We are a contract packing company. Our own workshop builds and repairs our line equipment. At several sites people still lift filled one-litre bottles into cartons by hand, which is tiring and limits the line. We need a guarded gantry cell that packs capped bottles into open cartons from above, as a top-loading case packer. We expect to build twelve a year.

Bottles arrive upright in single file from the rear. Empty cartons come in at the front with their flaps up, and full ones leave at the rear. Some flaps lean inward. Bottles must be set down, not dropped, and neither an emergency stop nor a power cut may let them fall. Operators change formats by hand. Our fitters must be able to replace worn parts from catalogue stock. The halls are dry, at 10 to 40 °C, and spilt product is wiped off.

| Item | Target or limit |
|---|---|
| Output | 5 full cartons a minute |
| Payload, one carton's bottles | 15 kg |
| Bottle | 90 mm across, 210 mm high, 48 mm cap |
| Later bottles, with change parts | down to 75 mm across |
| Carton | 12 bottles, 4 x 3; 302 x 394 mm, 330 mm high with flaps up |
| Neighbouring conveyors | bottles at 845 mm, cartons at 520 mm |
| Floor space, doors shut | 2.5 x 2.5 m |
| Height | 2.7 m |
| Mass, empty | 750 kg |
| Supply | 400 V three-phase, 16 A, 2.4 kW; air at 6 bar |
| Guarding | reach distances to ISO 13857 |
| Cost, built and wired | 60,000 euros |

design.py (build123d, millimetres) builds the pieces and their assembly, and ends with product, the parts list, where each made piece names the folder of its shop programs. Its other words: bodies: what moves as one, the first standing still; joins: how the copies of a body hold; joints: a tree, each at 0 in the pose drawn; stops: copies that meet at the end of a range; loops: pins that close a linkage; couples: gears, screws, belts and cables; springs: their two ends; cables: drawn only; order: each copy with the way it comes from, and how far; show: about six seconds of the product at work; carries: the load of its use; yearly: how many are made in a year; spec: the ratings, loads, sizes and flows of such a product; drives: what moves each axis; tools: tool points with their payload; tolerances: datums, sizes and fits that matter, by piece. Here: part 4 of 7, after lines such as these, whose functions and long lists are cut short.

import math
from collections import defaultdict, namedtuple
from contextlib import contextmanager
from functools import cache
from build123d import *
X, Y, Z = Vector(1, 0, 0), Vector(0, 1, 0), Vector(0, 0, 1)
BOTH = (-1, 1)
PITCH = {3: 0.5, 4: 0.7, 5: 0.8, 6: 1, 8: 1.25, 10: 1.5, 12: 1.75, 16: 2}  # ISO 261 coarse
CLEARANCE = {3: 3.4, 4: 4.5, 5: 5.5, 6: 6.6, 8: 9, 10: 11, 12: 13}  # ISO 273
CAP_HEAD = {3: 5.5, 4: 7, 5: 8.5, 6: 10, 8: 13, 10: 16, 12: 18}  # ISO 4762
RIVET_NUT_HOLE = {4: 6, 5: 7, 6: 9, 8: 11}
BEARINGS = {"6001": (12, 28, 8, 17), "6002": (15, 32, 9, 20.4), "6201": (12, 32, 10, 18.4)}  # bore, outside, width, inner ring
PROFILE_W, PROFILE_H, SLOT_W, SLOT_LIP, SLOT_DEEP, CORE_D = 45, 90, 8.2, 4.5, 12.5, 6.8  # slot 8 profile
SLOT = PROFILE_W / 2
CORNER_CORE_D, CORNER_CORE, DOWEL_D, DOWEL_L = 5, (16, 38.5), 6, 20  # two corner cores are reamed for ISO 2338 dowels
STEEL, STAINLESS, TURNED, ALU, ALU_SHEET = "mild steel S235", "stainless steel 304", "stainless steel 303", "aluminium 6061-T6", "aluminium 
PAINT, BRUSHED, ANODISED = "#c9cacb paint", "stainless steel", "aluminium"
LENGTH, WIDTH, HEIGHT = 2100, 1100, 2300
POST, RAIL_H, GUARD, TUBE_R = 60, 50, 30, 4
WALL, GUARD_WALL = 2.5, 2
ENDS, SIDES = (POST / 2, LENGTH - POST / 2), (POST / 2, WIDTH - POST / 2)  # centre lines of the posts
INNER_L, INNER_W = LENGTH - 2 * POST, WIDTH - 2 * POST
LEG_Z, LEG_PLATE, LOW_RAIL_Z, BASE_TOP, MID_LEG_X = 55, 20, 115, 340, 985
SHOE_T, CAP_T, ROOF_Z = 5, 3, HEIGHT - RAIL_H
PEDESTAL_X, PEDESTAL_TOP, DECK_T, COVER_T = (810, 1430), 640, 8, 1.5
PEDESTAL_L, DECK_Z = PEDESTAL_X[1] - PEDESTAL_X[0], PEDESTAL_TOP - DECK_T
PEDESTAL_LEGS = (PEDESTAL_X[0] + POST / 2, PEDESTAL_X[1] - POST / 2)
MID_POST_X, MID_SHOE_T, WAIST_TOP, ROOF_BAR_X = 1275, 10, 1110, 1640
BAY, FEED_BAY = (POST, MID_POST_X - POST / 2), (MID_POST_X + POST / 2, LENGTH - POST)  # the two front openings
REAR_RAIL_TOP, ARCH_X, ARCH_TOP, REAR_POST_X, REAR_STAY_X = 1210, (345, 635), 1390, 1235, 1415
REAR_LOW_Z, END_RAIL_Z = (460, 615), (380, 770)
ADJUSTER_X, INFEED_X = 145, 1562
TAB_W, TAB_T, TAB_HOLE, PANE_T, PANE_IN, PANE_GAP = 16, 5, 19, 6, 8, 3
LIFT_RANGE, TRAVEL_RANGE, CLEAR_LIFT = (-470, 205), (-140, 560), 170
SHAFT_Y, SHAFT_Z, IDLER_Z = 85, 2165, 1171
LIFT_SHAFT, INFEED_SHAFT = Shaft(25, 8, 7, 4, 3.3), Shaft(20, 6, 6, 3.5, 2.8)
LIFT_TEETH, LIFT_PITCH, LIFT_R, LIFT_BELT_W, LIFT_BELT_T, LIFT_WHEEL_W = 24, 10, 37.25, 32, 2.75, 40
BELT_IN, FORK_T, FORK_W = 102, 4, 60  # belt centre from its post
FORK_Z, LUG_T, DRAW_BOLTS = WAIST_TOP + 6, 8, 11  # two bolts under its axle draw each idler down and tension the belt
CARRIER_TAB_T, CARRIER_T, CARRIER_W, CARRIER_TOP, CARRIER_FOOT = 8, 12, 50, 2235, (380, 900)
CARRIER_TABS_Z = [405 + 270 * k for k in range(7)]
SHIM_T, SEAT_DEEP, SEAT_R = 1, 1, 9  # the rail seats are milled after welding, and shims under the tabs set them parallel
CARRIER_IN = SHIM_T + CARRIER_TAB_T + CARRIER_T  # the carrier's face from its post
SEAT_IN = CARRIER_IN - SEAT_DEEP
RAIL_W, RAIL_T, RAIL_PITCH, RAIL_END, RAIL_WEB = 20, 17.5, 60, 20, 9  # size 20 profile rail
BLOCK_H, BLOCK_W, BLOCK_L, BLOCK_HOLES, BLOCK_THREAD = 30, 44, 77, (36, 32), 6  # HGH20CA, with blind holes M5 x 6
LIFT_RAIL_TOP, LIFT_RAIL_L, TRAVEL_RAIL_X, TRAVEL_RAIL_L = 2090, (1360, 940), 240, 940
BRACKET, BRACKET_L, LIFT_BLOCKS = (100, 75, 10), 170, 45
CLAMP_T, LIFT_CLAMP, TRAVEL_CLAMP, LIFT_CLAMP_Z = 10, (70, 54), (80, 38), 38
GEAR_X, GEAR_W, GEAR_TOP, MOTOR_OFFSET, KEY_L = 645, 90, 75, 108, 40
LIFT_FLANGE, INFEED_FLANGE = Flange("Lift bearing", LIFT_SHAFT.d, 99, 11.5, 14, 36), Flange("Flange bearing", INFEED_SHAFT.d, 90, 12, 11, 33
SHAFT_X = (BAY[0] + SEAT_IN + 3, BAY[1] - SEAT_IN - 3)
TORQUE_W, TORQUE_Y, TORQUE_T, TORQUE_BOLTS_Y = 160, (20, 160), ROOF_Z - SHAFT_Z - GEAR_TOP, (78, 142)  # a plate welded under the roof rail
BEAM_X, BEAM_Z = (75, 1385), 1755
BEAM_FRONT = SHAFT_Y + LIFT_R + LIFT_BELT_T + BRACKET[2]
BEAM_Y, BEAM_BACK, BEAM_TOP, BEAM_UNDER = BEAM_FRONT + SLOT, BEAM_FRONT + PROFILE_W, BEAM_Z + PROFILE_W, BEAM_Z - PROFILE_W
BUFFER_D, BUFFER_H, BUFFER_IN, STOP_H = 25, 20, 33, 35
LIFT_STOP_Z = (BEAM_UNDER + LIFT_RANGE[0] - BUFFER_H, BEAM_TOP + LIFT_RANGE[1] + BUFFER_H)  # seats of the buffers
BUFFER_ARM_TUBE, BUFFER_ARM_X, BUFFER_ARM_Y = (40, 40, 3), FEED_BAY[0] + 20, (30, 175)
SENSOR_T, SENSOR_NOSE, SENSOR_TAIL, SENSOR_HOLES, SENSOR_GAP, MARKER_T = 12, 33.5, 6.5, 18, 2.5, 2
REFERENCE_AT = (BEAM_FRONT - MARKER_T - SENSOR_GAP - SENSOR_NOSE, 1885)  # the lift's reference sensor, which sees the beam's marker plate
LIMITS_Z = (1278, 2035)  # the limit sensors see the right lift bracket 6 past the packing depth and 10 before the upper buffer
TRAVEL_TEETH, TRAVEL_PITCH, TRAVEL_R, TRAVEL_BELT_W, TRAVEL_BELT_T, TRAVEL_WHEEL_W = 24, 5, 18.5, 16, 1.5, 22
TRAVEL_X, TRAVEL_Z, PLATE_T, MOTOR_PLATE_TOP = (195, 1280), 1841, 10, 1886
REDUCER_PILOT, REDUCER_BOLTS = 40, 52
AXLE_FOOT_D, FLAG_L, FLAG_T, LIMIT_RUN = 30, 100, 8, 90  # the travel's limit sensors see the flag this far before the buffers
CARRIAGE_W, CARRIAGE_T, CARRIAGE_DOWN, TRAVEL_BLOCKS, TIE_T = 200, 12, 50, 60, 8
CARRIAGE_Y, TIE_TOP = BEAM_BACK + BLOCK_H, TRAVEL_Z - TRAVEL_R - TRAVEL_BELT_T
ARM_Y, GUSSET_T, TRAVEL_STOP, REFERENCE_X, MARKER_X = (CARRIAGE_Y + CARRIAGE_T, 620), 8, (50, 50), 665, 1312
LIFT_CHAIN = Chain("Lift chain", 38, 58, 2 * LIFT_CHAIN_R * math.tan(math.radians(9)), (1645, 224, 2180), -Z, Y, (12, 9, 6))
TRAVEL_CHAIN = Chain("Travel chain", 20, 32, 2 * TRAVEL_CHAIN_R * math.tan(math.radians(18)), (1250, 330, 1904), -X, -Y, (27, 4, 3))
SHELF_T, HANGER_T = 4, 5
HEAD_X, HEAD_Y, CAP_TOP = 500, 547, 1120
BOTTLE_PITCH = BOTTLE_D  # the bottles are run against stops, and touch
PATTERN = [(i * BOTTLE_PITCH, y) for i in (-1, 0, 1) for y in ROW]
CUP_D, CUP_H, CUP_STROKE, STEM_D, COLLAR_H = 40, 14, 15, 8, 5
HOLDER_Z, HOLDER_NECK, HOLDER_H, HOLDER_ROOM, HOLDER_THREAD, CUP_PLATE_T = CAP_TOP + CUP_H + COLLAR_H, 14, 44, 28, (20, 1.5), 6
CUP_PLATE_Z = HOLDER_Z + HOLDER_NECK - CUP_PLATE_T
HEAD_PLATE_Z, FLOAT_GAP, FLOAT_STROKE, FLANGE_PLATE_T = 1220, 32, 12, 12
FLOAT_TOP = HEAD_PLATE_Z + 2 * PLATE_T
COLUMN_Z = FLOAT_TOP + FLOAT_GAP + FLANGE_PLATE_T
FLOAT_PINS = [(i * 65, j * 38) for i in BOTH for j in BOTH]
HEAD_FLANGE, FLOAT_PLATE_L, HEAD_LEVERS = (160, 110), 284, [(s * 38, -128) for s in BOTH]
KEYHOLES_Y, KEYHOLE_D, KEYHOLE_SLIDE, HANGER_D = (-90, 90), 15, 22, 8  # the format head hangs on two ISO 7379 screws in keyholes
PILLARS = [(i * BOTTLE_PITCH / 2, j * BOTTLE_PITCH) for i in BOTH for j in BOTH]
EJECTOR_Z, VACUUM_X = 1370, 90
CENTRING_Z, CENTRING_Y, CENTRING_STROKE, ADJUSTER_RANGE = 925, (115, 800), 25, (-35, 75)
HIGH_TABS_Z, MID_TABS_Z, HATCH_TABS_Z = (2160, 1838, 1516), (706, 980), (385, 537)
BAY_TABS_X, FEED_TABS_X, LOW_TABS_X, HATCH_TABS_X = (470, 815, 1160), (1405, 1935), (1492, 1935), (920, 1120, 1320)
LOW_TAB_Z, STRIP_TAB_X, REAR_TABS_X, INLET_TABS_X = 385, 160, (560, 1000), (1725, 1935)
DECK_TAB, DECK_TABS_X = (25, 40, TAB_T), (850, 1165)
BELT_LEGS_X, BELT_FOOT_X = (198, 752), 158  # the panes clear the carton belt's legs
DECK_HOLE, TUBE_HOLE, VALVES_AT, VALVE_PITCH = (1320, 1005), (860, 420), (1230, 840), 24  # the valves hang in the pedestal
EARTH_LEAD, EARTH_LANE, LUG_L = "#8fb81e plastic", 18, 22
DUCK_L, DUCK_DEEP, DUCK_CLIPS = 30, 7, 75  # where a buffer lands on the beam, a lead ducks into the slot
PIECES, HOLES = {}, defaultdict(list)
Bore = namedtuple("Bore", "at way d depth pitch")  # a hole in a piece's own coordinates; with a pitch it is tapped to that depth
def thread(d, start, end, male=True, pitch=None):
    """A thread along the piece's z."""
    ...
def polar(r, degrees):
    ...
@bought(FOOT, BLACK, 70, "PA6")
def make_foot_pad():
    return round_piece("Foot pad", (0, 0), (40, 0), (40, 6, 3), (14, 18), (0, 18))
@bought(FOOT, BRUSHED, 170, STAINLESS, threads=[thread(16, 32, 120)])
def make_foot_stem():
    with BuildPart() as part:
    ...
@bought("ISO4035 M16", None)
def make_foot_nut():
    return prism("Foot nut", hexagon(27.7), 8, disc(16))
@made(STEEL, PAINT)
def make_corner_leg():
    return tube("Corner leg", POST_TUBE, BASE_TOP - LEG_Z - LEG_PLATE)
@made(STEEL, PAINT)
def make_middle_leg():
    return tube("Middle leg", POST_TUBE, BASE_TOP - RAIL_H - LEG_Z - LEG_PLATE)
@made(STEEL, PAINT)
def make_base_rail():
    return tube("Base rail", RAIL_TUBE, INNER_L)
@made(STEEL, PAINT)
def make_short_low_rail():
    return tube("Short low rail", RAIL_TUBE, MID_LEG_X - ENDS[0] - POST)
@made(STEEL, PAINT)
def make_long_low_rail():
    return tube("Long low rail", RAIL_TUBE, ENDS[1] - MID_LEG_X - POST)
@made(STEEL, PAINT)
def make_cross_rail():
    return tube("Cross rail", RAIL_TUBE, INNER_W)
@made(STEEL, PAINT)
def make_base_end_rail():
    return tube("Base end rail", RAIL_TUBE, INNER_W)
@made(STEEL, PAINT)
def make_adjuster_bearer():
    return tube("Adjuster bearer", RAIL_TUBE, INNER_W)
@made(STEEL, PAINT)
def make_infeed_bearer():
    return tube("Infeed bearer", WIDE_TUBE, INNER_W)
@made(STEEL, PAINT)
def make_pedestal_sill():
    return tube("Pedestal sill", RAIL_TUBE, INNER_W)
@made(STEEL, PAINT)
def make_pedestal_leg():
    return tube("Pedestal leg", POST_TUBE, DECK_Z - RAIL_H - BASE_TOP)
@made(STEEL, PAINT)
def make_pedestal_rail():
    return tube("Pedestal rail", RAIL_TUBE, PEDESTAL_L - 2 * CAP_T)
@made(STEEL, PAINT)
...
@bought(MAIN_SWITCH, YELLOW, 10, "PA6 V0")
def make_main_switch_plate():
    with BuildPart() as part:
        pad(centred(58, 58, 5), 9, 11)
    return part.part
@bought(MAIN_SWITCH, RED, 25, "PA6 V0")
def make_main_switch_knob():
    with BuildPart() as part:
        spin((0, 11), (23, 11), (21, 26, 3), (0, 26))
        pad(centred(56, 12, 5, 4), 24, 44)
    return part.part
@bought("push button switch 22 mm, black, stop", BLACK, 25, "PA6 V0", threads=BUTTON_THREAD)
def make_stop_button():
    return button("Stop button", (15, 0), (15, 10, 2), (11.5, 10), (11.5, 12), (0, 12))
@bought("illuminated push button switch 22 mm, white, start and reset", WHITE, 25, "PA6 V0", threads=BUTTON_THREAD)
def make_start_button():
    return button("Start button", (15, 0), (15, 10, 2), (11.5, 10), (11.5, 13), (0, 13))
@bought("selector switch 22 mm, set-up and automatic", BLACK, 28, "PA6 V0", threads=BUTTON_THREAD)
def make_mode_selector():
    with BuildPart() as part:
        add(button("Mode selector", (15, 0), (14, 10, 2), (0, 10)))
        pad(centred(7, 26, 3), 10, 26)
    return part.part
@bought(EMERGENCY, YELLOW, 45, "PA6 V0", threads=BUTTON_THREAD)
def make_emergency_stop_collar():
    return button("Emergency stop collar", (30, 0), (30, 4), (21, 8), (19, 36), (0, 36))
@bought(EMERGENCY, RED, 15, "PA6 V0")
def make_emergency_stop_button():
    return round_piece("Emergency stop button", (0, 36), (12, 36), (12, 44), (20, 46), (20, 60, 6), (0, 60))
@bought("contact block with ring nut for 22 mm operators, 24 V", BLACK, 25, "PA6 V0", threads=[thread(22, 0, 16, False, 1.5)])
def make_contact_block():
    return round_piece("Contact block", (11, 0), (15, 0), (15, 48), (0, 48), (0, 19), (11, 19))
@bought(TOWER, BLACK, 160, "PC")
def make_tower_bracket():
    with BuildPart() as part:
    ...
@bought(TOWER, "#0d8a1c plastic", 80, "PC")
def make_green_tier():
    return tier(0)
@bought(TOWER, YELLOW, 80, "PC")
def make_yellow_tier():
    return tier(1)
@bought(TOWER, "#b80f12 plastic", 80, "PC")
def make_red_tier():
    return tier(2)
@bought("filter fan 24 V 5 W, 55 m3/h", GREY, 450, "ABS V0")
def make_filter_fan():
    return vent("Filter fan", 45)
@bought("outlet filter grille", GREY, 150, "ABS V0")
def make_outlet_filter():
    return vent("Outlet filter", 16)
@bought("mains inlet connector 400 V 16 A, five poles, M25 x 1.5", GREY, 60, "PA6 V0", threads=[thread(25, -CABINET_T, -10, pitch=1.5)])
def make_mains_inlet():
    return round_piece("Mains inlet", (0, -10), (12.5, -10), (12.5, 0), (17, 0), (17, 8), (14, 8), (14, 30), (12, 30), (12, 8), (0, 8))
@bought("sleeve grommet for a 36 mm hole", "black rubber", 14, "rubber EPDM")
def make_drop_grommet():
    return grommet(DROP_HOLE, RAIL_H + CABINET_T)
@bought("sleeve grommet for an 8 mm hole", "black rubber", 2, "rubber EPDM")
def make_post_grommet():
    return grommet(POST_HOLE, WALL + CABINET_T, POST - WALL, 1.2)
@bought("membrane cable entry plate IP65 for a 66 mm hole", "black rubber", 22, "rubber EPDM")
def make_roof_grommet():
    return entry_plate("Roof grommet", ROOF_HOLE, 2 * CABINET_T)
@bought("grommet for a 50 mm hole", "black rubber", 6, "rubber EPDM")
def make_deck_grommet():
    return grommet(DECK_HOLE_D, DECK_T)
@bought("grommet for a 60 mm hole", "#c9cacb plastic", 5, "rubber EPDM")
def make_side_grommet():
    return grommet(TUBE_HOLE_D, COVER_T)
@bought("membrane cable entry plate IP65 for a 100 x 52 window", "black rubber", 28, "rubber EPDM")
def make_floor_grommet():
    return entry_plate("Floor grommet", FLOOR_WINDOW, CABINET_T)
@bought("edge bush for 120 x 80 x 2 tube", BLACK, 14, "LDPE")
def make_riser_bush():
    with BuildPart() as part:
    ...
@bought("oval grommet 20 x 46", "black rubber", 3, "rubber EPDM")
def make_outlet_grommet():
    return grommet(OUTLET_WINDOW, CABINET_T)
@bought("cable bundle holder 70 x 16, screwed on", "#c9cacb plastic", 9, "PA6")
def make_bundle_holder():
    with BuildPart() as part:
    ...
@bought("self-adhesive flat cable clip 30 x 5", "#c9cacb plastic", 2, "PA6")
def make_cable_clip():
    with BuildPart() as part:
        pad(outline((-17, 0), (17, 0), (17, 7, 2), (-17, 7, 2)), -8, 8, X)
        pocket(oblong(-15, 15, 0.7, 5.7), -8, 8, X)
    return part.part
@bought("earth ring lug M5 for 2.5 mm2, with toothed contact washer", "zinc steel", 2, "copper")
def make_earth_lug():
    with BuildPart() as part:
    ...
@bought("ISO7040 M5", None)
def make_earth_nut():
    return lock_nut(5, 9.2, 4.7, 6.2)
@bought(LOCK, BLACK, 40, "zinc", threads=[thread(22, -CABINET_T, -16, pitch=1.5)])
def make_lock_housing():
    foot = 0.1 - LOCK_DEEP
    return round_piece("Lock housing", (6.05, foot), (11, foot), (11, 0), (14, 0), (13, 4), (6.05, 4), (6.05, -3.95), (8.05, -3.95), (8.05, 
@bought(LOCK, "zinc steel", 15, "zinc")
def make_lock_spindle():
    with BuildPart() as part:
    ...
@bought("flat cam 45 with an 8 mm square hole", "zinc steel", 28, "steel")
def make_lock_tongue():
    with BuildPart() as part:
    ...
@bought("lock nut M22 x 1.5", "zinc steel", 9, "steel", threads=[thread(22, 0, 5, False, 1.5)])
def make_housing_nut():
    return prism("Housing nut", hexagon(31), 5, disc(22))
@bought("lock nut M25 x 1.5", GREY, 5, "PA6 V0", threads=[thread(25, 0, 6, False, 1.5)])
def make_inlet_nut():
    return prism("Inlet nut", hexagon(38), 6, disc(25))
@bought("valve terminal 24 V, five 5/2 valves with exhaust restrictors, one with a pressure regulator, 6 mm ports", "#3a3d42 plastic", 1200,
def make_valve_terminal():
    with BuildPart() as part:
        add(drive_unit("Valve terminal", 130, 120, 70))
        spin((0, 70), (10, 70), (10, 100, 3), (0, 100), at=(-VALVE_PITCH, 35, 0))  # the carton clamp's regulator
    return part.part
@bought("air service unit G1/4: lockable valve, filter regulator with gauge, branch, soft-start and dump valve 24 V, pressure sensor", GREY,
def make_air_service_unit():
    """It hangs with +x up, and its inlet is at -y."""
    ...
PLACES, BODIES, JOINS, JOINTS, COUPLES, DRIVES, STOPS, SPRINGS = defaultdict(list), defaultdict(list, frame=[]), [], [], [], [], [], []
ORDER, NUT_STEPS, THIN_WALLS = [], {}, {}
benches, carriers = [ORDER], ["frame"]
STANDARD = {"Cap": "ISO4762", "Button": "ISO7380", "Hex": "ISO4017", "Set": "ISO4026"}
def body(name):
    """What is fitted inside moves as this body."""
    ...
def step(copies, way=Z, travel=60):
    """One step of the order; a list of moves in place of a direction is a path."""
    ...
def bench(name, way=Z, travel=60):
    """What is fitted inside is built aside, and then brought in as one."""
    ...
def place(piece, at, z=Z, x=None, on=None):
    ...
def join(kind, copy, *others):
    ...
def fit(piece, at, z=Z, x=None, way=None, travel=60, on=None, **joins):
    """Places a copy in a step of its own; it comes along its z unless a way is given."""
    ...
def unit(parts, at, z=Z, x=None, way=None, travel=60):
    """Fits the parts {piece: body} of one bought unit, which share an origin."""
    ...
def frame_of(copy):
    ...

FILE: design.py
def bore(copy, at, way, d, depth, pitch=0):
    """Notes a hole, given in the product's frame, with the copy's piece."""
    piece, own = frame_of(copy)
    start, ahead = own.to_local_coords(Vector(at)), own.to_local_coords(Vector(at) + way)
    hole = Bore(tuple(round(v, 3) + 0 for v in start), tuple(round(v, 6) + 0 for v in ahead - start), d, round(depth, 3), pitch)
    if hole not in HOLES[piece]:
        HOLES[piece].append(hole)
        if pitch and "bought" in PIECES[piece]:
            end = Vector(hole.at) + Vector(hole.way) * depth
            PIECES[piece].setdefault("threads", []).append({"male": False, "d": d, "pitch": pitch, "from": list(hole.at), "to": list(end)})


def fit_profile(piece, at, z, x, length, way=None):
    """A slotted profile; its slot nuts are slid in from the far end at once."""
    copy = fit(piece, at, z, x, way)
    NUT_STEPS[copy] = step([], z, length + 20)
    return copy


def slot_nut(profile, d, at, way):
    piece = f"Slot nut M{d}"
    PIECES[piece] = {"bought": f"slot 8 T-nut M{d}", "finish": "zinc steel", "material": "steel", "grams": 9, "threads": [thread(d, 0, 6, False)]}
    NUT_STEPS[profile]["put"].append(place(piece, Vector(at) + way * SLOT_LIP, way, frame_of(profile)[1].z_dir))


def thin_walled(wall, *copies):
    """These copies are too thin to be tapped. They get rivet nuts, which are set at this point of the order."""
    THIN_WALLS.update(dict.fromkeys(copies, (wall, carriers[-1], benches[-1], benches[-1][-1])))


def tap(copy, points, way, d, depth):
    """Threads at the points: rivet nuts in a thin wall, slot nuts in a profile's side, or else tapped holes."""
    if copy in THIN_WALLS:
        wall, on, steps, after = THIN_WALLS[copy]
        piece = f"Rivet nut M{d}x{wall}"
        PIECES[piece] = {"bought": f"knurled thin-head rivet nut M{d}, grip {wall}", "finish": BRUSHED, "material": STAINLESS, "grams": d - 3, "set": True,
                         "threads": [thread(d, wall + 1, wall + 2 + d, False)]}
        nuts = [place(piece, point, way, on=on) for point in points]
        steps.insert(steps.index(after) + 1, {"put": nuts, "from": list(-way), "travel": 20})
        for nut, point in zip(nuts, points):
            bore(copy, point, way, RIVET_NUT_HOLE[d], wall)
            join("stake", nut, copy)
    elif copy in NUT_STEPS and abs(frame_of(copy)[1].z_dir.dot(way)) < 0.5:
        for point in points:
            slot_nut(copy, d, point, way)
    else:
        for point in points:
            bore(copy, point, way, d, depth, PITCH[d])


def screws(kind, d, length, points, way, through, into, sunk=0, play=0, access=0, then=None):
    """Screws whose heads bear at the points. They go along way through {copy: thickness}, and into the threads of a copy.
    A key that names no copy stands for a gap or for a hole that the piece already has. With access, the head lies inside a tube,
    so far behind a hole in its other wall. Setting screws and those that touch plastics have a nylon patch; all others get medium thread lock."""
    piece, copies = f"{kind} screw M{d}x{length}", []
    PIECES[piece] = {"bought": f"{STANDARD[kind]} M{d}x{length}", "finish": "zinc steel"}
    for point in map(Vector, points):
        grip = 0
        if sunk or access:
            bore(next(iter(through)), point - way * (sunk + access), way, CAP_HEAD[d] + 1, sunk or 3)
        for copy, thickness in through.items():
            if copy[-1].isdigit():
                bore(copy, point + way * grip, way, CLEARANCE[d] + play, thickness)
            grip += thickness
        copies.append(place(piece, point, -way))
    if into:
        tap(into, [Vector(point) + way * grip for point in points], way, d, math.ceil(length - grip + 2 * PITCH[d]))
    travel = length + sunk + access + 3
    step(copies, [way * -travel, *then] if then else -way, travel)
    return copies


def bearing(size, at, z, inner_on, outer_on, way):
    """A sealed ball bearing standing on at; gives its inner and its outer ring."""
    rings = {f"Bearing {size} inner ring": inner_on, f"Bearing {size} outer ring": outer_on}
    PIECES.update({ring: {"bought": f"BEARING {size}"} for ring in rings})
    return unit(rings, at, z, way=way, travel=120)


def dowels(holder, points, out, deep):
    """Dowels pressed so deep into reamed holes at the points."""
    piece = f"Dowel {DOWEL_D}x{DOWEL_L}"
    PIECES[piece] = {"bought": f"ISO2338 {DOWEL_D}x{DOWEL_L}"}
    copies = [place(piece, point - out * deep, out) for point in points]
    step(copies, out, 20)
    for copy, point in zip(copies, points):
        bore(holder, point, -out, DOWEL_D, deep + 4)
        join("press", copy, holder)


def washers(piece, points, out, way=None):
    step([place(piece, point, out) for point in points], way or out, 10)


def joint(name, kind, on, at, axis, span=None, moves=None, **more):
    JOINTS.append({"name": name, "type": kind, "on": on, "moves": moves or name, "at": list(at), "axis": list(axis), **({"range": list(span)} if span else {}), **more})


def drive(name, by, rated, peak, speed, **more):
    DRIVES.append({"joint": name, "by": by, "rated": rated, "peak": peak, "speed": speed, **more})


def stop(name, at, *between):
    STOPS.append({"joint": name, "at": at, "between": list(between)})


TABS = defaultdict(list)


def tabs(panel, holder, points, toward, out, depth=PANE_IN + PANE_T):
    """Tabs for a panel, welded at points on the edge of the frame's outer face; they point toward the opening."""
    copies = [place("Pane tab", Vector(p) - out * (depth + TAB_T), out, toward) for p in points]
    step(copies, toward, 20)
    for copy, p in zip(copies, points):
        join("weld", copy, holder)
        TABS[panel].append((copy, Vector(p) + toward * TAB_HOLE - out * depth))


def fit_base():
    """The base and the pedestal's frame: one MAG weldment."""
    top_z, deck_z, leg_z = BASE_TOP - RAIL_H / 2, DECK_Z - RAIL_H / 2, LEG_Z + LEG_PLATE
    hatch = (PEDESTAL_X[0] + POST, PEDESTAL_X[1] - POST)

    def side(y, out, cover):
        face = y + out.Y * POST / 2
        rail = fit("Base rail", (POST, y, top_z), X)
        left, right = (fit("Corner leg", (x, y, leg_z), way=X * s, weld=[rail]) for x, s in zip(ENDS, BOTH))
        middle = fit("Middle leg", (MID_LEG_X, y, leg_z), way=-Z, weld=[rail])
        fit("Short low rail", (POST, y, LOW_RAIL_Z), X, way=out, travel=80, weld=[left, middle])
        fit("Long low rail", (MID_LEG_X + POST / 2, y, LOW_RAIL_Z), X, way=out, travel=80, weld=[middle, right])
        for x, leg in zip((*ENDS, MID_LEG_X), (left, right, middle)):
            bore(fit("Leg plate", (x, y, LEG_Z), way=-Z, weld=[leg]), (x, y, leg_z), -Z, 16, LEG_PLATE + 4, PITCH[16])
        legs = [fit("Pedestal leg", (x, y, BASE_TOP), x=X if out == Y else X * -s, weld=[rail]) for x, s in zip(PEDESTAL_LEGS, BOTH)]
        deck = fit("Pedestal rail", (PEDESTAL_X[0] + CAP_T, y, deck_z), X, way=Z, weld=legs)
        for x, s in zip(PEDESTAL_X, BOTH):
            fit("Rail cap", (x - s * CAP_T, y, deck_z), X * s, weld=[deck])
        tabs(cover, rail, [(x, face, BASE_TOP) for x in HATCH_TABS_X], Z, out, COVER_T)
        tabs(cover, deck, [(x, face, DECK_Z - RAIL_H) for x in HATCH_TABS_X], -Z, out, COVER_T)
        for leg, x, s in zip(legs, hatch, BOTH):
            tabs(cover, leg, [(x, face, z) for z in HATCH_TABS_Z], X * -s, out, COVER_T)
        return [left, right, middle, left, right, rail, rail, rail, rail, deck, deck]

    front = side(SIDES[0], -Y, "front hatch")
    across = [*(("Cross rail", x, LOW_RAIL_Z) for x in (*ENDS, MID_LEG_X)), *(("Base end rail", x, top_z) for x in ENDS),
              *(("Pedestal sill", x, top_z) for x in PEDESTAL_LEGS), ("Adjuster bearer", ADJUSTER_X, top_z), ("Infeed bearer", INFEED_X, top_z),
              *(("Pedestal cross rail", x, deck_z) for x in PEDESTAL_LEGS)]
    rails = [fit(piece, (x, POST, z), Y, weld=[holder]) for (piece, x, z), holder in zip(across, front)]
    with bench("rear of the base", Y):
        rear = side(SIDES[1], Y, "rear hatch")
    for rail, holder in zip(rails, rear):
        join("weld", rail, holder)
    tabs("Drive pane", "Base rail-1", [(x, 0, BASE_TOP) for x in LOW_TABS_X], Z, -Y)
    tabs("Low rear pane", "Base rail-2", [(x, WIDTH, BASE_TOP) for x in LOW_TABS_X], Z, Y)
    tabs("Carton pane", "Pedestal leg-1", [(PEDESTAL_X[0], 0, LOW_TAB_Z)], -X, -Y)
    tabs("Exit pane", "Pedestal leg-3", [(PEDESTAL_X[0], WIDTH, LOW_TAB_Z)], -X, Y)
    thin_walled(WALL, *rails, "Base rail-1", "Base rail-2", "Pedestal leg-4", "Pedestal rail-1", "Pedestal rail-2")


def fit_feet_and_deck():
    for y in SIDES:
        for x in (*ENDS, MID_LEG_X):
            with bench(f"foot {len(PLACES['Foot pad']) + 1}", -Z, 80):
                unit({"Foot pad": None, "Foot stem": None}, (x, y, 0))
                fit("Foot nut", (x, y, LEG_Z - 8), travel=80)
    with bench("pedestal top", Z, 200):
        deck = fit("Pedestal top", (PEDESTAL_X[0], 0, DECK_Z))
        valves = fit("Valve terminal", (*VALVES_AT, DECK_Z), -Z)
        screws("Button", 5, 10, [(VALVES_AT[0], VALVES_AT[1] + s * 70, DECK_Z - 3) for s in BOTH], Z, {valves: 3}, deck)
    for k, x in enumerate(PEDESTAL_LEGS):
        screws("Button", 6, 20, [(x, WIDTH / 2 + s * 280, PEDESTAL_TOP) for s in BOTH], -Z, {deck: DECK_T}, f"Pedestal cross rail-{k + 1}", play=1.4)
    fit("Deck grommet", (*DECK_HOLE, PEDESTAL_TOP), travel=20, snap=[deck])


def fit_upper_frame():
    """Posts, roof and guard rails: one MAG weldment, screwed onto the base."""
    post_z, roof_z, rear_y, rear_z = BASE_TOP + SHOE_T, HEIGHT - RAIL_H / 2, WIDTH - GUARD / 2, REAR_RAIL_TOP - GUARD / 2
    corners = [(x, y) for y in SIDES for x in ENDS]
    with bench("upper frame", Z, 1000):
        front = fit("Front roof rail", (POST, SIDES[0], roof_z), X)
        posts = [fit(piece, (x, SIDES[0], post_z), way=X * s, weld=[front]) for piece, x, s in zip(("Guide post", "Hinge post"), ENDS, BOTH)]
        middle = fit("Middle post", (MID_POST_X, SIDES[0], PEDESTAL_TOP + MID_SHOE_T), way=-Z, weld=[front])
        waist = fit("Waist rail", (BAY[0], SIDES[0], WAIST_TOP - GUARD / 2), X, way=-Y, travel=80, weld=[posts[0], middle])
        guard = fit("Front guard rail", (FEED_BAY[0], GUARD / 2, WAIST_TOP - GUARD / 2), X, way=-Y, weld=[middle, posts[1]])
        fit("Buffer arm", (BUFFER_ARM_X, BUFFER_ARM_Y[0], LIFT_STOP_Z[1] + BUFFER_ARM_TUBE[1] / 2), Y, way=X, weld=[middle])
        for face, s in LIFT_SIDES:
            fit("Tension lug", (face + s * BELT_IN, SHAFT_Y, WAIST_TOP - GUARD - LUG_T), way=-Z, weld=[waist])
        fit("Torque bracket", (GEAR_X, 0, ROOF_Z - TORQUE_T), way=-Z, weld=[front])
        ends = []
        for post, x, s in zip(posts, ENDS, BOTH):
            ends.append([fit("Cross rail", (x, POST, roof_z), Y, weld=[post])])
            for z, j in zip(END_RAIL_Z, BOTH):
                ends[-1].append(fit("End guard rail", (x + s * GUARD / 2, (WIDTH - j * s * INNER_W) / 2, z), Y * j * s, X * s, Y, weld=[post]))
        bearer = fit("Duct bearer", (ROOF_BAR_X, POST, roof_z), Y, weld=[front])
        rear = fit("Rear roof rail", (POST, SIDES[1], roof_z), X, way=Y, weld=[bearer])
        posts += [fit(piece, (x, SIDES[1], post_z), x=X * s, way=Y, travel=80, weld=[rear, *rails]) for piece, x, s, rails in zip(("Hinge post", "Cabinet post"), ENDS, BOTH, ends)]
        short = fit("Short rear rail", (POST, rear_y, rear_z), X, weld=[posts[2]])
        long = fit("Long rear rail", (ARCH_X[1] - GUARD, rear_y, rear_z), X, way=Y, weld=[posts[3]])
        sides = [fit("Arch side", (x - s * GUARD / 2, rear_y, REAR_RAIL_TOP), weld=[rail]) for x, s, rail in zip(ARCH_X, BOTH, (short, long))]
        arch = fit("Arch top", (ARCH_X[0], rear_y, ARCH_TOP - GUARD / 2), X, way=Z, weld=sides)
        for x, s, rail in zip(ARCH_X, BOTH, (short, long)):
            fit("Guard cap", (x, rear_y, ARCH_TOP - GUARD / 2), X * s, weld=[arch])
            fit("Guard cap", (x - s * GUARD, rear_y, rear_z), X * -s, weld=[rail])
        upright = fit("Rear post", (REAR_POST_X, rear_y, REAR_RAIL_TOP), way=Y, weld=[long, rear])
        stay = fit("Rear stay", (REAR_STAY_X, rear_y, PEDESTAL_TOP), way=-Z, weld=[long])
        lows = [fit("Low rear rail", (PEDESTAL_X[1] + 1, y, z), X, way=-X, weld=[posts[3]]) for y, z in zip((rear_y - GUARD, rear_y), REAR_LOW_Z)]
        flange = fit("Rail flange", (PEDESTAL_X[1], rear_y - GUARD, REAR_LOW_Z[0]), X, way=-X, weld=[lows[0]])
        shoes = [fit("Post shoe", (x, y, BASE_TOP), x=X if y < POST else -X, way=-Z, weld=[post]) for post, (x, y) in zip(posts, corners)]
        shoe = fit("Middle shoe", (MID_POST_X, SIDES[0], PEDESTAL_TOP), way=-Z, weld=[middle])
        for post, (x, y) in zip(posts, corners):
            fit("Post cap", (x, y, HEIGHT - CAP_T), weld=[post])

        for pane, bay, left, right, sill, xs in (("Gantry pane", BAY, posts[0], middle, waist, BAY_TABS_X), ("Feed pane", FEED_BAY, middle, posts[1], guard, FEED_TABS_X)):
            tabs(pane, left, [(bay[0], 0, z) for z in HIGH_TABS_Z], X, -Y)
            tabs(pane, right, [(bay[1], 0, z) for z in HIGH_TABS_Z], -X, -Y)
            tabs(pane, front, [(x, 0, ROOF_Z) for x in (xs[0], xs[-1])], -Z, -Y)
            tabs(pane, sill, [(x, 0, WAIST_TOP) for x in xs], Z, -Y)
        tabs("Carton pane", posts[0], [(BAY[0], 0, z) for z in MID_TABS_Z], X, -Y)
        tabs("Carton pane", middle, [(BAY[1], 0, z) for z in MID_TABS_Z], -X, -Y)
        tabs("Carton pane", waist, [(x, 0, WAIST_TOP - GUARD) for x in (STRIP_TAB_X, BAY_TABS_X[1])], -Z, -Y)
        tabs("Drive pane", middle, [(FEED_BAY[0], 0, z) for z in MID_TABS_Z], X, -Y)
        tabs("Drive pane", posts[1], [(FEED_BAY[1], 0, z) for z in (LOW_TAB_Z, MID_TABS_Z[1])], -X, -Y)
        tabs("Drive pane", guard, [(x, 0, WAIST_TOP - GUARD) for x in FEED_TABS_X], -Z, -Y)
        tabs("Rear pane", posts[2], [(POST, WIDTH, z) for z in HIGH_TABS_Z[::2]], X, Y)
        tabs("Rear pane", upright, [(REAR_POST_X - POST / 2, WIDTH, z) for z in HIGH_TABS_Z[:2]], -X, Y)
        tabs("Rear pane", rear, [(x, WIDTH, ROOF_Z) for x in REAR_TABS_X], -Z, Y)
        tabs("Rear pane", short, [(STRIP_TAB_X, WIDTH, REAR_RAIL_TOP)], Z, Y)
        tabs("Rear pane", long, [(REAR_TABS_X[1], WIDTH, REAR_RAIL_TOP)], Z, Y)
        tabs("Strip pane", posts[2], [(POST, WIDTH, z) for z in (LOW_TAB_Z, *MID_TABS_Z)], X, Y)
        tabs("Strip pane", short, [(STRIP_TAB_X, WIDTH, REAR_RAIL_TOP - GUARD)], -Z, Y)
        tabs("Exit pane", short, [(ARCH_X[0], WIDTH, UNDER_REAR_RAIL)], -Z, Y)
        tabs("Exit pane", long, [(BELT_LEGS_X[1], WIDTH, UNDER_REAR_RAIL)], -Z, Y)
        tabs("Exit pane", arch, [(sum(ARCH_X) / 2, WIDTH, ARCH_TOP - GUARD)], -Z, Y)
        tabs("Gate pane", stay, [(PEDESTAL_X[1], WIDTH, z) for z in MID_TABS_Z], X, Y)
        tabs("Table pane", long, [(x, WIDTH, REAR_RAIL_TOP - GUARD) for x in HATCH_TABS_X[:2]], -Z, Y)
        tabs("Table pane", stay, [(REAR_STAY_X - GUARD / 2, WIDTH, z) for z in MID_TABS_Z], -X, Y)
        tabs("Inlet pane", long, [(x, WIDTH, REAR_RAIL_TOP - GUARD) for x in (LOW_TABS_X[0], *INLET_TABS_X)], -Z, Y)
        tabs("Inlet pane", lows[1], [(x, WIDTH, REAR_LOW_Z[1] + GUARD / 2) for x in INLET_TABS_X], Z, Y)
        tabs("Low rear pane", lows[1], [(x, WIDTH, REAR_LOW_Z[1] - GUARD / 2) for x in LOW_TABS_X], -Z, Y)
        thin_walled(WALL, *posts, middle, front, rear, bearer)
        thin_walled(GUARD_WALL, stay, *ends[0][1:], *ends[1][1:])
        thin_walled(BUFFER_ARM_TUBE[2], "Buffer arm-1")
    for k, (plate, (x, y)) in enumerate(zip(shoes, corners)):
        screws("Cap", 6, 16, [(x + (14 if x < POST else -14), y + (dy if y < POST else -dy), post_z) for dy in (48, 70)], -Z, {plate: SHOE_T}, f"Base end rail-{k % 2 + 1}", play=0.9,
               then=[Z * 70, Y * (200 if y < POST else -200), X * (-100 if x < POST else 100)])
    screws("Cap", 8, 30, [(MID_POST_X + s * 50, SIDES[0], PEDESTAL_TOP + MID_SHOE_T) for s in BOTH], -Z, {shoe: MID_SHOE_T, "Pedestal top-1": DECK_T}, "Pedestal rail-1", play=1)
    screws("Button", 6, 16, [(PEDESTAL_X[1] + TAB_T, rear_y - GUARD + 5, REAR_LOW_Z[0] + s * 28) for s in BOTH], -X, {flange: TAB_T}, "Pedestal leg-4", play=1.4)
    for x in DECK_TABS_X:
        seat = Vector(x, PANE_IN + PANE_T, PEDESTAL_TOP)
        tab = fit("Deck tab", seat, X, way=Z)
        screws("Button", 5, 12, [seat + Vector(0, 16, TAB_T)], -Z, {tab: TAB_T}, "Pedestal top-1", then=[Z * 50, Y * -100])
        TABS["Carton pane"].append((tab, seat + Z * 30))


LIFT_SIDES = [(BAY[0], 1), (BAY[1], -1)]  # a post's inner face, and the way into the bay
BLOCKS, LINKS, LOOPS = {}, {}, []


def fit_rail(piece, start, along, out, length, seat, screw_l, blocks):
    """A profile rail with its blocks {name: (distance along it, body)}, which are pushed aside for the screws under them."""
    BLOCKS.update({name: place("Guide block", Vector(start) + along * at, out, along, on) for name, (at, on) in blocks.items()})
    step([place(piece, start, out, along), *(BLOCKS[name] for name in blocks)], out)
    for covered in (False, True):
        holes = [h for h in rail_holes(length) if covered == any(abs(h - at) < BLOCK_L / 2 + 6 for at, _ in blocks.values())]
        screws("Cap", 5, screw_l, [Vector(start) + along * h + out * RAIL_WEB for h in holes], -out, {"rail": RAIL_WEB}, None)
        tap(seat, [Vector(start) + along * h for h in holes], -out, 5, CARRIER_T)
    benches[-1][-1]["aside"] = {BLOCKS[name]: list(along * 4 * RAIL_PITCH) for name in blocks}


def fit_sensor(seat, at, out, toward):
    """A proximity sensor with its two screws either side of at."""
    across = toward.cross(out)
    sensor = fit("Axis sensor", at, out, across)
    screws("Cap", 4, 22, [Vector(at) + out * SENSOR_T + across * j * SENSOR_HOLES / 2 for j in BOTH], -out, {sensor: SENSOR_T}, seat)


def screw_to_block(name, plate, thickness):
    """The screws stop 1 short of the holes' floors: a thin plate has washers, a thick one counterbores."""
    own, engaged = frame_of(BLOCKS[name])[1], BLOCK_THREAD - 1
    out, seats = own.z_dir, [own.from_local_coords((i * BLOCK_HOLES[0] / 2, j * BLOCK_HOLES[1] / 2, BLOCK_H)) for i in BOTH for j in BOTH]
    if thickness + engaged < 16:
        washers("Plain washer", [p + out * thickness for p in seats], out)
        screws("Cap", 5, 16, [p + out * (thickness + 1) for p in seats], -out, {"washer": 1, plate: thickness}, None)
    else:
        grip = 12 - engaged
        screws("Cap", 5, 12, [p + out * grip for p in seats], -out, {plate: grip}, None, sunk=thickness - grip)
    for seat in seats:
        bore(BLOCKS[name], seat, -out, 5, BLOCK_THREAD, PITCH[5])


def fit_flange_bearing(flange, at, out, along, on, way):
    """A flange unit, slid onto its shaft and locked by a set screw."""
    housing, insert = unit({f"{flange.name} housing": "frame", f"{flange.name} insert": on}, at, out, along, way)
    side = out.cross(along)
    with body(on):
        screws("Set", 6, 8, [Vector(at) + out * (flange.height - 4.5) + side * (flange.bore / 2 + 8)], -side, {"proud": 3}, insert)
    return housing


def screw_flange_bearing(flange, housing, seat, sheet=0):
    """Into a tapped seat, or through a sheet of this thickness into lock nuts."""
    own, play = frame_of(housing)[1], flange.hole - CLEARANCE[10]
    points = [own.from_local_coords((s * flange.bolts / 2, 0, flange.foot)) for s in BOTH]
    if not sheet:
        return screws("Cap", 10, 25, points, -own.z_dir, {housing: flange.foot}, seat, play=play)
    screws("Cap", 10, 30, points, -own.z_dir, {housing: flange.foot, seat: sheet}, None, play=play)
    step([place("Bearing nut", p - own.z_dir * (flange.foot + sheet), -own.z_dir) for p in points], [own.z_dir * -13.2, Z * 120])


def fit_key(piece, shaft, centre, on=None):
    fit(piece, Vector(centre) + Y * (shaft.d / 2 - shaft.keyway), Y, on=on)


def fit_end_cap(profile_copy, at, out, across):
    fit("Profile end cap", at, out, across, travel=15, press=[profile_copy])


def fit_lift_guides():
    for k, (face, s) in enumerate(LIFT_SIDES):
        out, foot, length = X * s, CARRIER_FOOT[k], LIFT_RAIL_L[k]
        levels, start = [z for z in CARRIER_TABS_Z if z > foot], LIFT_RAIL_TOP - length
        with bench(f"lift guide {k + 1}", [out * (10, 40)[k], Y * 150, Z * 1950]):
            carrier = fit(("Long carrier", "Short carrier")[k], (face + s * (CARRIER_IN - CARRIER_T / 2), SHAFT_Y, foot), Z, out)
            lugs = [fit("Carrier tab", (face + s * SHIM_T, SIDES[0], z), out, way=-out, weld=[carrier]) for z in levels]
            blocks = {(k, j): (BEAM_Z + j * LIFT_BLOCKS - start, "beam") for j in BOTH}
            if k == 0:
                blocks |= {("centring", j): (CENTRING_Z + j * LIFT_BLOCKS - start, "centring") for j in BOTH}
            fit_rail(("Long guide rail", "Guide rail")[k], (face + s * SEAT_IN, SHAFT_Y, start), Z, out, length, carrier, 16, blocks)
            edge_x, edge_y = face + s * (CARRIER_IN - CARRIER_T / 2), SHAFT_Y + CARRIER_W / 2
            for seat, up in list(zip(LIFT_STOP_Z, (1, -1)))[:2 - k]:
                z = seat - up * STOP_H / 2
                block = fit("Lift stop", (face + s * (SHIM_T + CARRIER_TAB_T), edge_y, z), Y, out)
                screws("Cap", 6, 80, [(edge_x, edge_y + 64, z + j * 10) for j in BOTH], -Y, {block: 64}, carrier)
                fit_buffer(block, (face + s * BUFFER_IN, BEAM_Y, seat), Z * up)
            if k == 1:
                for z in LIMITS_Z:
                    fit_sensor(carrier, (edge_x - s * SEAT_DEEP, edge_y, z), Y, out)
                tap(carrier, [(edge_x - s * SEAT_DEEP, edge_y, LIMITS_Z[0] - (j + 1.5) * SENSOR_HOLES) for j in range(2)], -Y, 4, 10)  # lower places, for shorter bottles
        step([place("Carrier shim", (face, SIDES[0], z), out) for z in levels], -Y)
        for z in levels:
            screws("Button", 6, 20, [(face + s * (SHIM_T + CARRIER_TAB_T), SIDES[0] + y, z) for y in (-2, 16)], -out, {"slot": SHIM_T + CARRIER_TAB_T}, ("Guide post-1", "Middle post-1")[k])
    fit_buffer("Buffer arm-1", (BUFFER_ARM_X, BEAM_Y, LIFT_STOP_Z[1]), -Z)
    for y, s in zip(BUFFER_ARM_Y, BOTH):
        fit("Tube plug", (BUFFER_ARM_X, y, LIFT_STOP_Z[1] + BUFFER_ARM_TUBE[1] / 2), Y * s, travel=15, press=["Buffer arm-1"])
    face, bracket = FEED_BAY[0] + HANGER_T, fit("Reference bracket", (FEED_BAY[0], 0, REFERENCE_AT[1]), X)
    screws("Button", 5, 16, [(face, y, REFERENCE_AT[1]) for y in (30, 46)], -X, {bracket: HANGER_T}, "Middle post-1")
    fit_sensor(bracket, (face, *REFERENCE_AT), X, Y)


def fit_buffer(seat, at, out):
    tap(seat, [at], -out, 6, 12)
    return fit("Buffer", at, out, travel=15)


def fit_idler(piece, sleeve_piece, size, width, centre, axis, wheel_on):
    """A wheel with two bearings pressed in and a sleeve between their inner rings."""
    deep, holder = BEARINGS[size][2], carriers[-1]
    wheel = fit(piece, centre, axis, on=wheel_on)
    for s in BOTH:
        _, outer = bearing(size, Vector(centre) + axis * s * (width / 2 - deep), axis * s, holder, wheel_on, axis * s)
        join("press", outer, wheel)
        if s < 0:
            fit(sleeve_piece, Vector(centre) - axis * (width / 2 - deep), axis)
    joint(wheel_on, "hinge", holder, centre, axis)
    return wheel


def fit_lift_drive():
    centre = (GEAR_X, SHAFT_Y, SHAFT_Z)
    with bench("lift drive", Y, 200), body("lift shaft"):
        fit("Lift shaft", (SHAFT_X[0], SHAFT_Y, SHAFT_Z), X)
        fit_key("Lift key", LIFT_SHAFT, centre)
        gearbox, motor, output = unit({"Lift gearbox": "frame", "Lift motor": "frame", "Lift output": None}, centre, X, travel=1100)
        screws("Set", 6, 8, [(GEAR_X + GEAR_W / 2 + 10, SHAFT_Y, SHAFT_Z - LIFT_SHAFT.d / 2 - 8)], Z, {"proud": 0.5}, output)
        housings = []
        for face, s in LIFT_SIDES:
            at = (face + s * BELT_IN, SHAFT_Y, SHAFT_Z)
            fit_key("Lift key", LIFT_SHAFT, at)
            pulley = fit("Lift pulley", at, X * s, way=X * -s, travel=140)
            screws("Set", 6, 12, [Vector(at) + X * s * (LIFT_WHEEL_W / 2 + 9) - Z * (LIFT_SHAFT.d / 2 + 12)], Z, {"proud": 0.5}, pulley)
            housings.append(fit_flange_bearing(LIFT_FLANGE, (face + s * CARRIER_IN, SHAFT_Y, SHAFT_Z), X * s, Z, "lift shaft", X * -s))
    screws("Cap", 8, 25, [(GEAR_X + s * 28, y, ROOF_Z) for s in BOTH for y in TORQUE_BOLTS_Y], -Z, {"Torque bracket-1": TORQUE_T}, gearbox, play=1)
    for housing, carrier in zip(housings, ("Long carrier-1", "Short carrier-1")):  # they find the shaft's line in their holes' play
        screw_flange_bearing(LIFT_FLANGE, housing, carrier)
    joint("lift", "slide", "frame", (BAY[0] + SEAT_IN, SHAFT_Y, BEAM_Z), Z, LIFT_RANGE, "beam")
    joint("lift shaft", "hinge", "frame", centre, X)
    drive("lift", [gearbox, output], 850, 1700, 900, brake=True)
    stop("lift", LIFT_RANGE[0], "Beam-1", "Buffer-1")
    stop("lift", LIFT_RANGE[1], "Beam-1", "Buffer-2")
    for k, (face, s) in enumerate(LIFT_SIDES):
        x, w = face + s * BELT_IN, FORK_W / 2 + FORK_T
        bolts, lug, lug_top = [Vector(x + j * DRAW_BOLTS, SHAFT_Y) for j in BOTH], f"Tension lug-{k + 1}", WAIST_TOP - GUARD
        with bench(f"lift idler set {k + 1}", [Z * 90, Y * -200]):
            fork = fit("Idler fork", (x, SHAFT_Y, FORK_Z))
            screws("Hex", 8, 60, [p + Z * (FORK_Z + FORK_T) for p in bolts], -Z, {fork: FORK_T, "gap": FORK_Z - lug_top, lug: LUG_T}, None)
            for z, up in ((FORK_Z, -Z), (lug_top, Z)):
                step([place("Counter nut", p + Z * z, up) for p in bolts], -Z)
            with bench(f"lift idler wheel {k + 1}", Z, 90):
                wheel = fit_idler("Lift idler", "Idler sleeve", "6201", LIFT_WHEEL_W, (x, SHAFT_Y, IDLER_Z), X, f"lift idler {k + 1}")
                for j in BOTH:
                    fit("Idler spacer", (x + j * LIFT_WHEEL_W / 2, SHAFT_Y, IDLER_Z), X * j)
            for j in BOTH:
                bore(fork, (x + j * w, SHAFT_Y, IDLER_Z), X * -j, 12.3, FORK_T)
            screws("Cap", 12, 85, [(x - s * w, SHAFT_Y, IDLER_Z)], X * s, {}, None)
            fit("Axle nut", (x + s * w, SHAFT_Y, IDLER_Z), X * s)
        step([place("Flange nut", p + Z * (lug_top - LUG_T), -Z) for p in bolts], -Z, 20)
        COUPLES.append({"follows": f"lift idler {k + 1}", "drive": "lift shaft", "between": [wheel, f"Lift pulley-{k + 1}"], "belt": f"Lift belt-{k + 1}"})


def fit_end_plate(piece, profile_copy, end, out, thickness):
    """A plate on a profile's end: two dowels in the corner cores locate it, and two screws in the main cores hold it.
    The pair is screwed up on the bench, its dowel holes are reamed through both, and it stays a pair."""
    end, own = Vector(end), frame_of(profile_copy)[1]
    corners = [end + (own.x_dir * CORNER_CORE[0] + own.y_dir * CORNER_CORE[1]) * s for s in BOTH]
    dowels(profile_copy, corners, out, DOWEL_L / 2)
    plate = fit(piece, end, out)
    for corner in corners:
        bore(plate, corner, out, DOWEL_D, thickness)
    screws("Cap", 8, 30, [end + out * thickness + own.y_dir * s * SLOT for s in BOTH], -out, {plate: thickness}, profile_copy)
    return plate


def fit_carriage():
    """Carriage plate, arm and column."""
    with body("carriage"):
        with bench("carriage", Y):
            arm = fit_profile("Arm", (HEAD_X, ARM_Y[0], BEAM_Z), Y, X, ARM_Y[1] - ARM_Y[0])
            plate = fit_end_plate("Carriage plate", arm, (HEAD_X, ARM_Y[0], BEAM_Z), -Y, CARRIAGE_T)
            under = BEAM_Z - CARRIAGE_DOWN - FLAG_T
            flag = fit("Limit flag", (HEAD_X, BEAM_Y, under), way=-Z)
            screws("Button", 5, 16, [(HEAD_X + s * 35, CARRIAGE_Y + CARRIAGE_T / 2, under) for s in BOTH], Z, {flag: FLAG_T}, plate)
            fit_end_cap(arm, (HEAD_X, ARM_Y[1], BEAM_Z), Y, X)
            column = fit_profile("Column", (HEAD_X, HEAD_Y, BEAM_UNDER), -Z, X, BEAM_UNDER - COLUMN_Z)
            for s in BOTH:
                face = HEAD_X + s * SLOT
                gusset = fit("Column gusset", (face, HEAD_Y, BEAM_UNDER - 15), X * s, Y * s)
                for z, holder in ((BEAM_UNDER + SLOT, arm), (BEAM_UNDER - 55, column)):
                    screws("Cap", 8, 20, [(face + s * GUSSET_T, HEAD_Y + j * SLOT, z) for j in BOTH], X * -s, {gusset: GUSSET_T}, holder)
                ejector = fit("Ejector", (face, HEAD_Y, EJECTOR_Z), X * s)
                screws("Cap", 5, 30, [(face + s * 20, HEAD_Y + j * SLOT, EJECTOR_Z) for j in BOTH], X * -s, {ejector: 20}, column)
            shelf = fit("Chain shelf", (HEAD_X, TRAVEL_CHAIN.start[1], BEAM_TOP))
            thin_walled(SHELF_T, shelf)
            screws("Button", 6, 16, [(HEAD_X, TRAVEL_CHAIN.start[1] + s * 32, BEAM_TOP + SHELF_T) for s in BOTH], -Z, {shelf: SHELF_T}, arm)
            flange = fit_end_plate("Head flange", column, (HEAD_X, HEAD_Y, COLUMN_Z), -Z, FLANGE_PLATE_T)
            fit_sensor(flange, (HEAD_X + CAP_HEAD[8] / 2 + SENSOR_GAP + SENSOR_NOSE, HEAD_Y, COLUMN_Z - FLANGE_PLATE_T), -Z, -X)  # reports a collision
        for j in BOTH:
            screw_to_block(("travel", j), plate, CARRIAGE_T)
        tie = fit("Tie plate", (HEAD_X, BEAM_Y, TIE_TOP - TIE_T))
        screws("Cap", 5, 20, [(HEAD_X + x, CARRIAGE_Y + CARRIAGE_T / 2, TIE_TOP) for x in (-TRAVEL_BLOCKS, 0, TRAVEL_BLOCKS)], -Z, {tie: TIE_T}, plate)
    return plate, tie

def fit_beam():
    tail, head = TRAVEL_X
    back = BEAM_BACK + PLATE_T
    with bench("beam", Y, 100), body("beam"):
        beam = fit_profile("Beam", (BEAM_X[0], BEAM_Y, BEAM_Z), X, Y, BEAM_X[1] - BEAM_X[0])
        fit_rail("Guide rail", (TRAVEL_RAIL_X, BEAM_BACK, BEAM_Z + SLOT), X, Y, TRAVEL_RAIL_L, beam, 20,
                 {("travel", j): (HEAD_X + j * TRAVEL_BLOCKS - TRAVEL_RAIL_X, "carriage") for j in BOTH})
        for s, reach in zip(BOTH, TRAVEL_RANGE):
            seat = HEAD_X + reach + s * (CARRIAGE_W / 2 + BUFFER_H)
            block = fit("Travel stop", (seat, BEAM_BACK, BEAM_Z - SLOT), X * s, Y, Y)
            screws("Hex", 8, 60, [(seat + s * x, BEAM_BACK + TRAVEL_STOP[1], BEAM_Z - SLOT) for x in (22, 41)], -Y, {block: TRAVEL_STOP[1]}, beam)
            stop("travel", reach, "Carriage plate-1", fit_buffer(block, (seat, CARRIAGE_Y + CARRIAGE_T / 2, BEAM_Z - SLOT), X * -s))
            fit_sensor(beam, (HEAD_X + reach + s * (FLAG_L / 2 - LIMIT_RUN), BEAM_Y, BEAM_UNDER), -Z, Y)
        for x, s in zip(BEAM_X, BOTH):
            fit_end_cap(beam, (x, BEAM_Y, BEAM_Z), X * s, Y)
        fit_sensor(beam, (REFERENCE_X, BEAM_FRONT, BEAM_Z + SLOT), -Y, Z)
        for x in (760, 980, 1210):
            fit("Cable clip", (x, BEAM_Y - 3, BEAM_TOP), glue=[beam])
        for s in BOTH:
            fit("Cable clip", (BAY[1] - BUFFER_IN + s * DUCK_CLIPS, BEAM_Y, BEAM_UNDER), -Z, glue=[beam])
        marker = fit("Marker plate", (MARKER_X, BEAM_FRONT, BEAM_Z), -Y)
        screws("Button", 5, 12, [(MARKER_X + s * 22, BEAM_FRONT - MARKER_T, BEAM_Z + s * SLOT) for s in BOTH], Y, {marker: MARKER_T}, beam)

        plate = fit("Motor plate", (head, back, TRAVEL_Z), -Y, way=Y)
        screws("Cap", 8, 20, [(head + i * 24, back, BEAM_Z + j * SLOT) for i in BOTH for j in BOTH], -Y, {plate: PLATE_T}, beam)
        gearbox, motor, output = unit({"Travel gearbox": None, "Travel motor": None, "Travel output": "travel pulley"}, (head, back, TRAVEL_Z), Y)
        screws("Cap", 5, 20, [(head + u, BEAM_BACK, TRAVEL_Z + v) for u, v in (polar(REDUCER_BOLTS / 2, 45 + 90 * k) for k in range(4))], Y, {plate: PLATE_T}, gearbox)
        with body("travel pulley"):
            pulley = fit("Travel pulley", (head, BEAM_Y, TRAVEL_Z), Y, way=-Y)
            screws("Set", 6, 8, [(head, BEAM_Y + TRAVEL_WHEEL_W / 2 + 5, TRAVEL_Z + 15)], -Z, {}, pulley)
        bar = fit("Chain bar", (head - 15, BEAM_BACK, MOTOR_PLATE_TOP + TIE_T / 2), Y, way=Z)
        screws("Button", 5, 16, [(head - 15 + s * 8, back - PLATE_T / 2, MOTOR_PLATE_TOP + TIE_T) for s in BOTH], -Z, {bar: TIE_T}, plate)
        fit_earth("beam", bar, (head - 15, LIFT_CHAIN.start[1] + EARTH_LANE, MOTOR_PLATE_TOP + TIE_T), Z, X)
        plate = fit("Idler plate", (tail, back, TRAVEL_Z), -Y, way=Y)  # slides in the slot to tension the belt
        screws("Cap", 8, 20, [(tail + s * 16, back, BEAM_Z + SLOT) for s in BOTH], -Y, {plate: PLATE_T}, beam)
        axle = fit("Idler axle", (tail, BEAM_BACK, TRAVEL_Z), -Y)
        screws("Cap", 8, 20, [(tail, back, TRAVEL_Z)], -Y, {plate: PLATE_T}, axle)
        with bench("travel idler wheel", -Y):
            wheel = fit_idler("Travel idler", "Travel sleeve", "6001", TRAVEL_WHEEL_W, (tail, BEAM_Y, TRAVEL_Z), Y, "travel idler")
        fit("Wide washer", (tail, BEAM_Y - TRAVEL_WHEEL_W / 2, TRAVEL_Z), -Y)
        screws("Button", 6, 10, [(tail, BEAM_Y - TRAVEL_WHEEL_W / 2 - 1.6, TRAVEL_Z)], Y, {"washer": 2.1}, axle)

        _, tie = fit_carriage()
        travel_belt = lay_belt("Travel belt", (tail, BEAM_Y, TRAVEL_Z), -Y)
        with body("carriage"):
            for s in BOTH:
                x, top = HEAD_X + s * 48, TIE_TOP + TRAVEL_BELT_T + CLAMP_T
                clamp = fit("Travel belt clamp", (x, BEAM_Y, top), -Z, way=-Y)
                screws("Cap", 5, 20, [(x + i * 25, BEAM_Y + j * 13, top) for i in BOTH for j in BOTH], -Z, {clamp: CLAMP_T, "belt": TRAVEL_BELT_T}, tie)
        brackets = []
        for face, s in LIFT_SIDES:
            brackets.append(fit("Lift bracket", (face + s * (SEAT_IN + BLOCK_H), BEAM_FRONT, BEAM_Z), Z * -s, X * s, -Y))
            screws("Cap", 8, 20, [(face + s * (BELT_IN + i * 34.5), BEAM_FRONT - BRACKET[2], BEAM_Z + j * SLOT) for i in BOTH for j in BOTH], Y, {brackets[-1]: BRACKET[2]}, beam)
    with body("beam"):
        for k, bracket in enumerate(brackets):
            for j in BOTH:
                screw_to_block((k, j), bracket, BRACKET[2])
    for (face, s), bracket in zip(LIFT_SIDES, brackets):
        x, front = face + s * BELT_IN, SHAFT_Y + LIFT_R - CLAMP_T
        lay_belt("Lift belt", (x, SHAFT_Y, IDLER_Z), X)
        with body("beam"):
            for z in (BEAM_Z - LIFT_CLAMP_Z, BEAM_Z + LIFT_CLAMP_Z):  # the keyways time the two belts, and the play of these screws levels the beam
                clamp = fit("Lift belt clamp", (x, front, z), Y, Z, [Y * -15, X * s * 100])
                seats = [(x + i * 21.5, front, z + j * (LIFT_CLAMP_Z - SLOT)) for i in BOTH for j in BOTH]  # the inner screws end over the beam's slots
                screws("Cap", 6, 22, seats, Y, {clamp: CLAMP_T, "belt": LIFT_BELT_T}, bracket)
    joint("travel", "slide", "beam", (HEAD_X, BEAM_BACK, BEAM_Z + SLOT), X, TRAVEL_RANGE, "carriage", after={"lift": LIFT_RANGE[1]})
    joint("travel pulley", "hinge", "beam", (head, BEAM_Y, TRAVEL_Z), Y)
    drive("travel", [gearbox, output], 310, 700, 1200)
    COUPLES.insert(0, {"follows": "lift shaft", "drive": "lift", "ratio": 360 / (LIFT_TEETH * LIFT_PITCH), "between": ["Lift pulley-1", "Lift belt clamp-1"], "belt": "Lift belt-1"})
    COUPLES.append({"follows": "travel pulley", "drive": "travel", "ratio": -360 / (TRAVEL_TEETH * TRAVEL_PITCH), "between": [pulley, "Travel belt clamp-1"], "belt": travel_belt})
    COUPLES.append({"follows": "travel idler", "drive": "travel pulley", "between": [wheel, pulley], "belt": travel_belt})


def lay_belt(piece, at, z):
    """A belt or chain, threaded round its wheels and closed there."""
    copy = place(piece, at, z)
    benches[-1].append({"put": [copy], "in_place": "threaded"})
    return copy


def fit_lever(at, out, handle, through, into):
    (copy, grip), = through.items()
    if copy[-1].isdigit():
        bore(copy, at, -out, CLEARANCE[6], grip)
    tap(into, [Vector(at) - out * grip], -out, 6, 22 - grip)
    return fit("Clamping lever", at, out, handle, travel=25)


def manifold_port(x, y):
    """Where the tube of the cup at (x, y) meets the manifold, and the way out of that port."""
    outer, out = abs(y) > BOTTLE_PITCH, Y * math.copysign(1, y)
    return Vector(HEAD_X + x + (1 if x < 0 else -1) * (33 if outer else 39), HEAD_Y, HEAD_PLATE_Z - (9 if outer else 21)) + out * 13, out


def fit_head():
    def over(points, z):
        return [(HEAD_X + x, HEAD_Y + y, z) for x, y in points]

    plate_top, head_top = CUP_PLATE_Z + CUP_PLATE_T, HEAD_PLATE_Z + PLATE_T
    with body("head"):
        with bench("float", -Z, 50):
            floating = fit("Float plate", (HEAD_X, HEAD_Y, head_top))
            pins = [fit("Float pin", at) for at in over(FLOAT_PINS, FLOAT_TOP)]
            for pin, (x, y, z) in zip(pins, over(FLOAT_PINS, FLOAT_TOP)):
                screws("Cap", 6, 12, [(x, y, z - 3.5)], Z, {floating: 3.5}, pin, sunk=PLATE_T - 3.5)
                SPRINGS.append({"copy": fit("Float spring", (x, y, z)), "from": ["head", [x, y, z]], "to": ["carriage", [x, y, z + FLOAT_GAP]]})
            with bench("trip screw", Z, 20):  # its head rises before the collision sensor after 4 mm
                screws("Cap", 8, 20, over([(0, 0)], FLOAT_TOP + 11), -Z, {"nut": 11}, floating)
                fit("Counter nut", (HEAD_X, HEAD_Y, FLOAT_TOP), way=-Z, travel=20)
        for pin, (x, y, z) in zip(pins, over(FLOAT_PINS, COLUMN_Z)):
            washer = fit("Wide washer", (x, y, z), travel=20)
            screws("Cap", 6, 12, [(x, y, z + 1.6)], -Z, {"washer": 1.6}, pin)
        joint("float", "slide", "carriage", (x, y, z), Z, (0, FLOAT_STROKE), "head")
        stop("float", 0, washer, "Head flange-1")
        stop("float", FLOAT_STROKE, pin, "Head flange-1")
        with bench("format head", [Y * -KEYHOLE_SLIDE, Z * -40, X * -900]):
            plate = fit("Cup plate", (HEAD_X, HEAD_Y, CUP_PLATE_Z))
            for k, (x, y, z) in enumerate(over(PATTERN, HOLDER_Z)):
                name = f"cup {k + 1}"
                holder = fit("Cup holder", (x, y, z))
                fit("Centring bell", (x, y, CUP_PLATE_Z), -Z, travel=20)
                SPRINGS.append({"copy": fit("Cup spring", (x, y, z), way=-Z), "from": [name, [x, y, z]], "to": ["head", [x, y, z + HOLDER_ROOM]]})
                with body(name):
                    stem = fit("Cup stem", (x, y, z), way=-Z)
                    bore(stem, (x, y, z + HOLDER_H), -Z, 5, 7, PITCH[5])
                    bore(stem, (x, y, z - COLLAR_H), Z, 5, 7, PITCH[5])
                    stop(name, 0, fit("Cup elbow", (x, y, z + HOLDER_H), x=X if x < HEAD_X else -X), holder)
                    stop(name, CUP_STROKE, fit("Suction cup", (x, y, CAP_TOP), way=-Z), holder)
                joint(name, "slide", "head", (x, y, z + HOLDER_ROOM), Z, (0, CUP_STROKE))
            pillars = [fit("Head pillar", at) for at in over(PILLARS, plate_top)]
            with bench("head plate"):
                top = fit("Head plate", (HEAD_X, HEAD_Y, HEAD_PLATE_Z))
                manifold = fit("Vacuum manifold", (HEAD_X, HEAD_Y, HEAD_PLATE_Z), -Z)
                screws("Cap", 5, 35, over([(-72, 0), (72, 0)], HEAD_PLATE_Z - 28), Z, {manifold: 28}, top)
                for port, out in (manifold_port(x, y) for x, y in PATTERN):
                    tap(manifold, [port], -out, 5, 6)
                    fit("Flow valve", port, out, travel=10)
                for at in over([(0, y) for y in KEYHOLES_Y], head_top):
                    tap(top, [at], -Z, 6, PLATE_T + 2)
                    fit("Hanger screw", at, travel=15)
            for pillar, (x, y, z) in zip(pillars, over(PILLARS, CUP_PLATE_Z)):
                screws("Button", 6, 16, [(x, y, z)], Z, {plate: CUP_PLATE_T}, pillar)
                screws("Cap", 6, 16, [(x, y, HEAD_PLATE_Z + 3.5)], -Z, {top: 3.5}, pillar, sunk=PLATE_T - 3.5)
        for at, handle in zip(over(HEAD_LEVERS, FLOAT_TOP), (Y, -X)):
            fit_lever(at, Z, handle, {floating: PLATE_T}, top)


def chain_bends(chain, roll=0):
    """The angle at each pin once the loop has rolled on by so many links."""
    before, loop, after = chain.runs
    bends = [180 / (loop + 1) * max(0, min(k + 1, before + roll + loop + 1) - max(k, before + roll)) for k in range(before + loop + after)]
    return [*bends, 180 - sum(bends)]


def chain_pins(chain, bends):
    """Each pin's place, along the heading and across it."""
    pins, angle = [Vector(0, 0)], 0
    for bend in bends:
        angle += bend
        pins.append(pins[-1] + Vector(*polar(chain.pitch, angle)))
    return pins


def chain_pose(chain, shift):
    """The hinges' values when the moving end has gone by shift along the heading."""
    rest = chain_bends(chain)
    goal, low, high = chain_pins(chain, rest)[-2] + Vector(shift, 0), 1 - chain.runs[0], chain.runs[1] / 2 + chain.runs[2]
    low = max(low, shift / 2 / chain.pitch - 1)
    for _ in range(30):
        bends = chain_bends(chain, roll := (low + high) / 2)
        end = chain_pins(chain, bends)[-2]
        low, high = (roll, high) if end.length < goal.length else (low, roll)
    free = (0, chain.runs[0] // 2, len(rest) - 1)  # these three close the loop
    return {f"{chain.name.lower()} {k + 1}": round(b - a, 3) for k, (a, b) in enumerate(zip(rest, bends)) if k not in free}
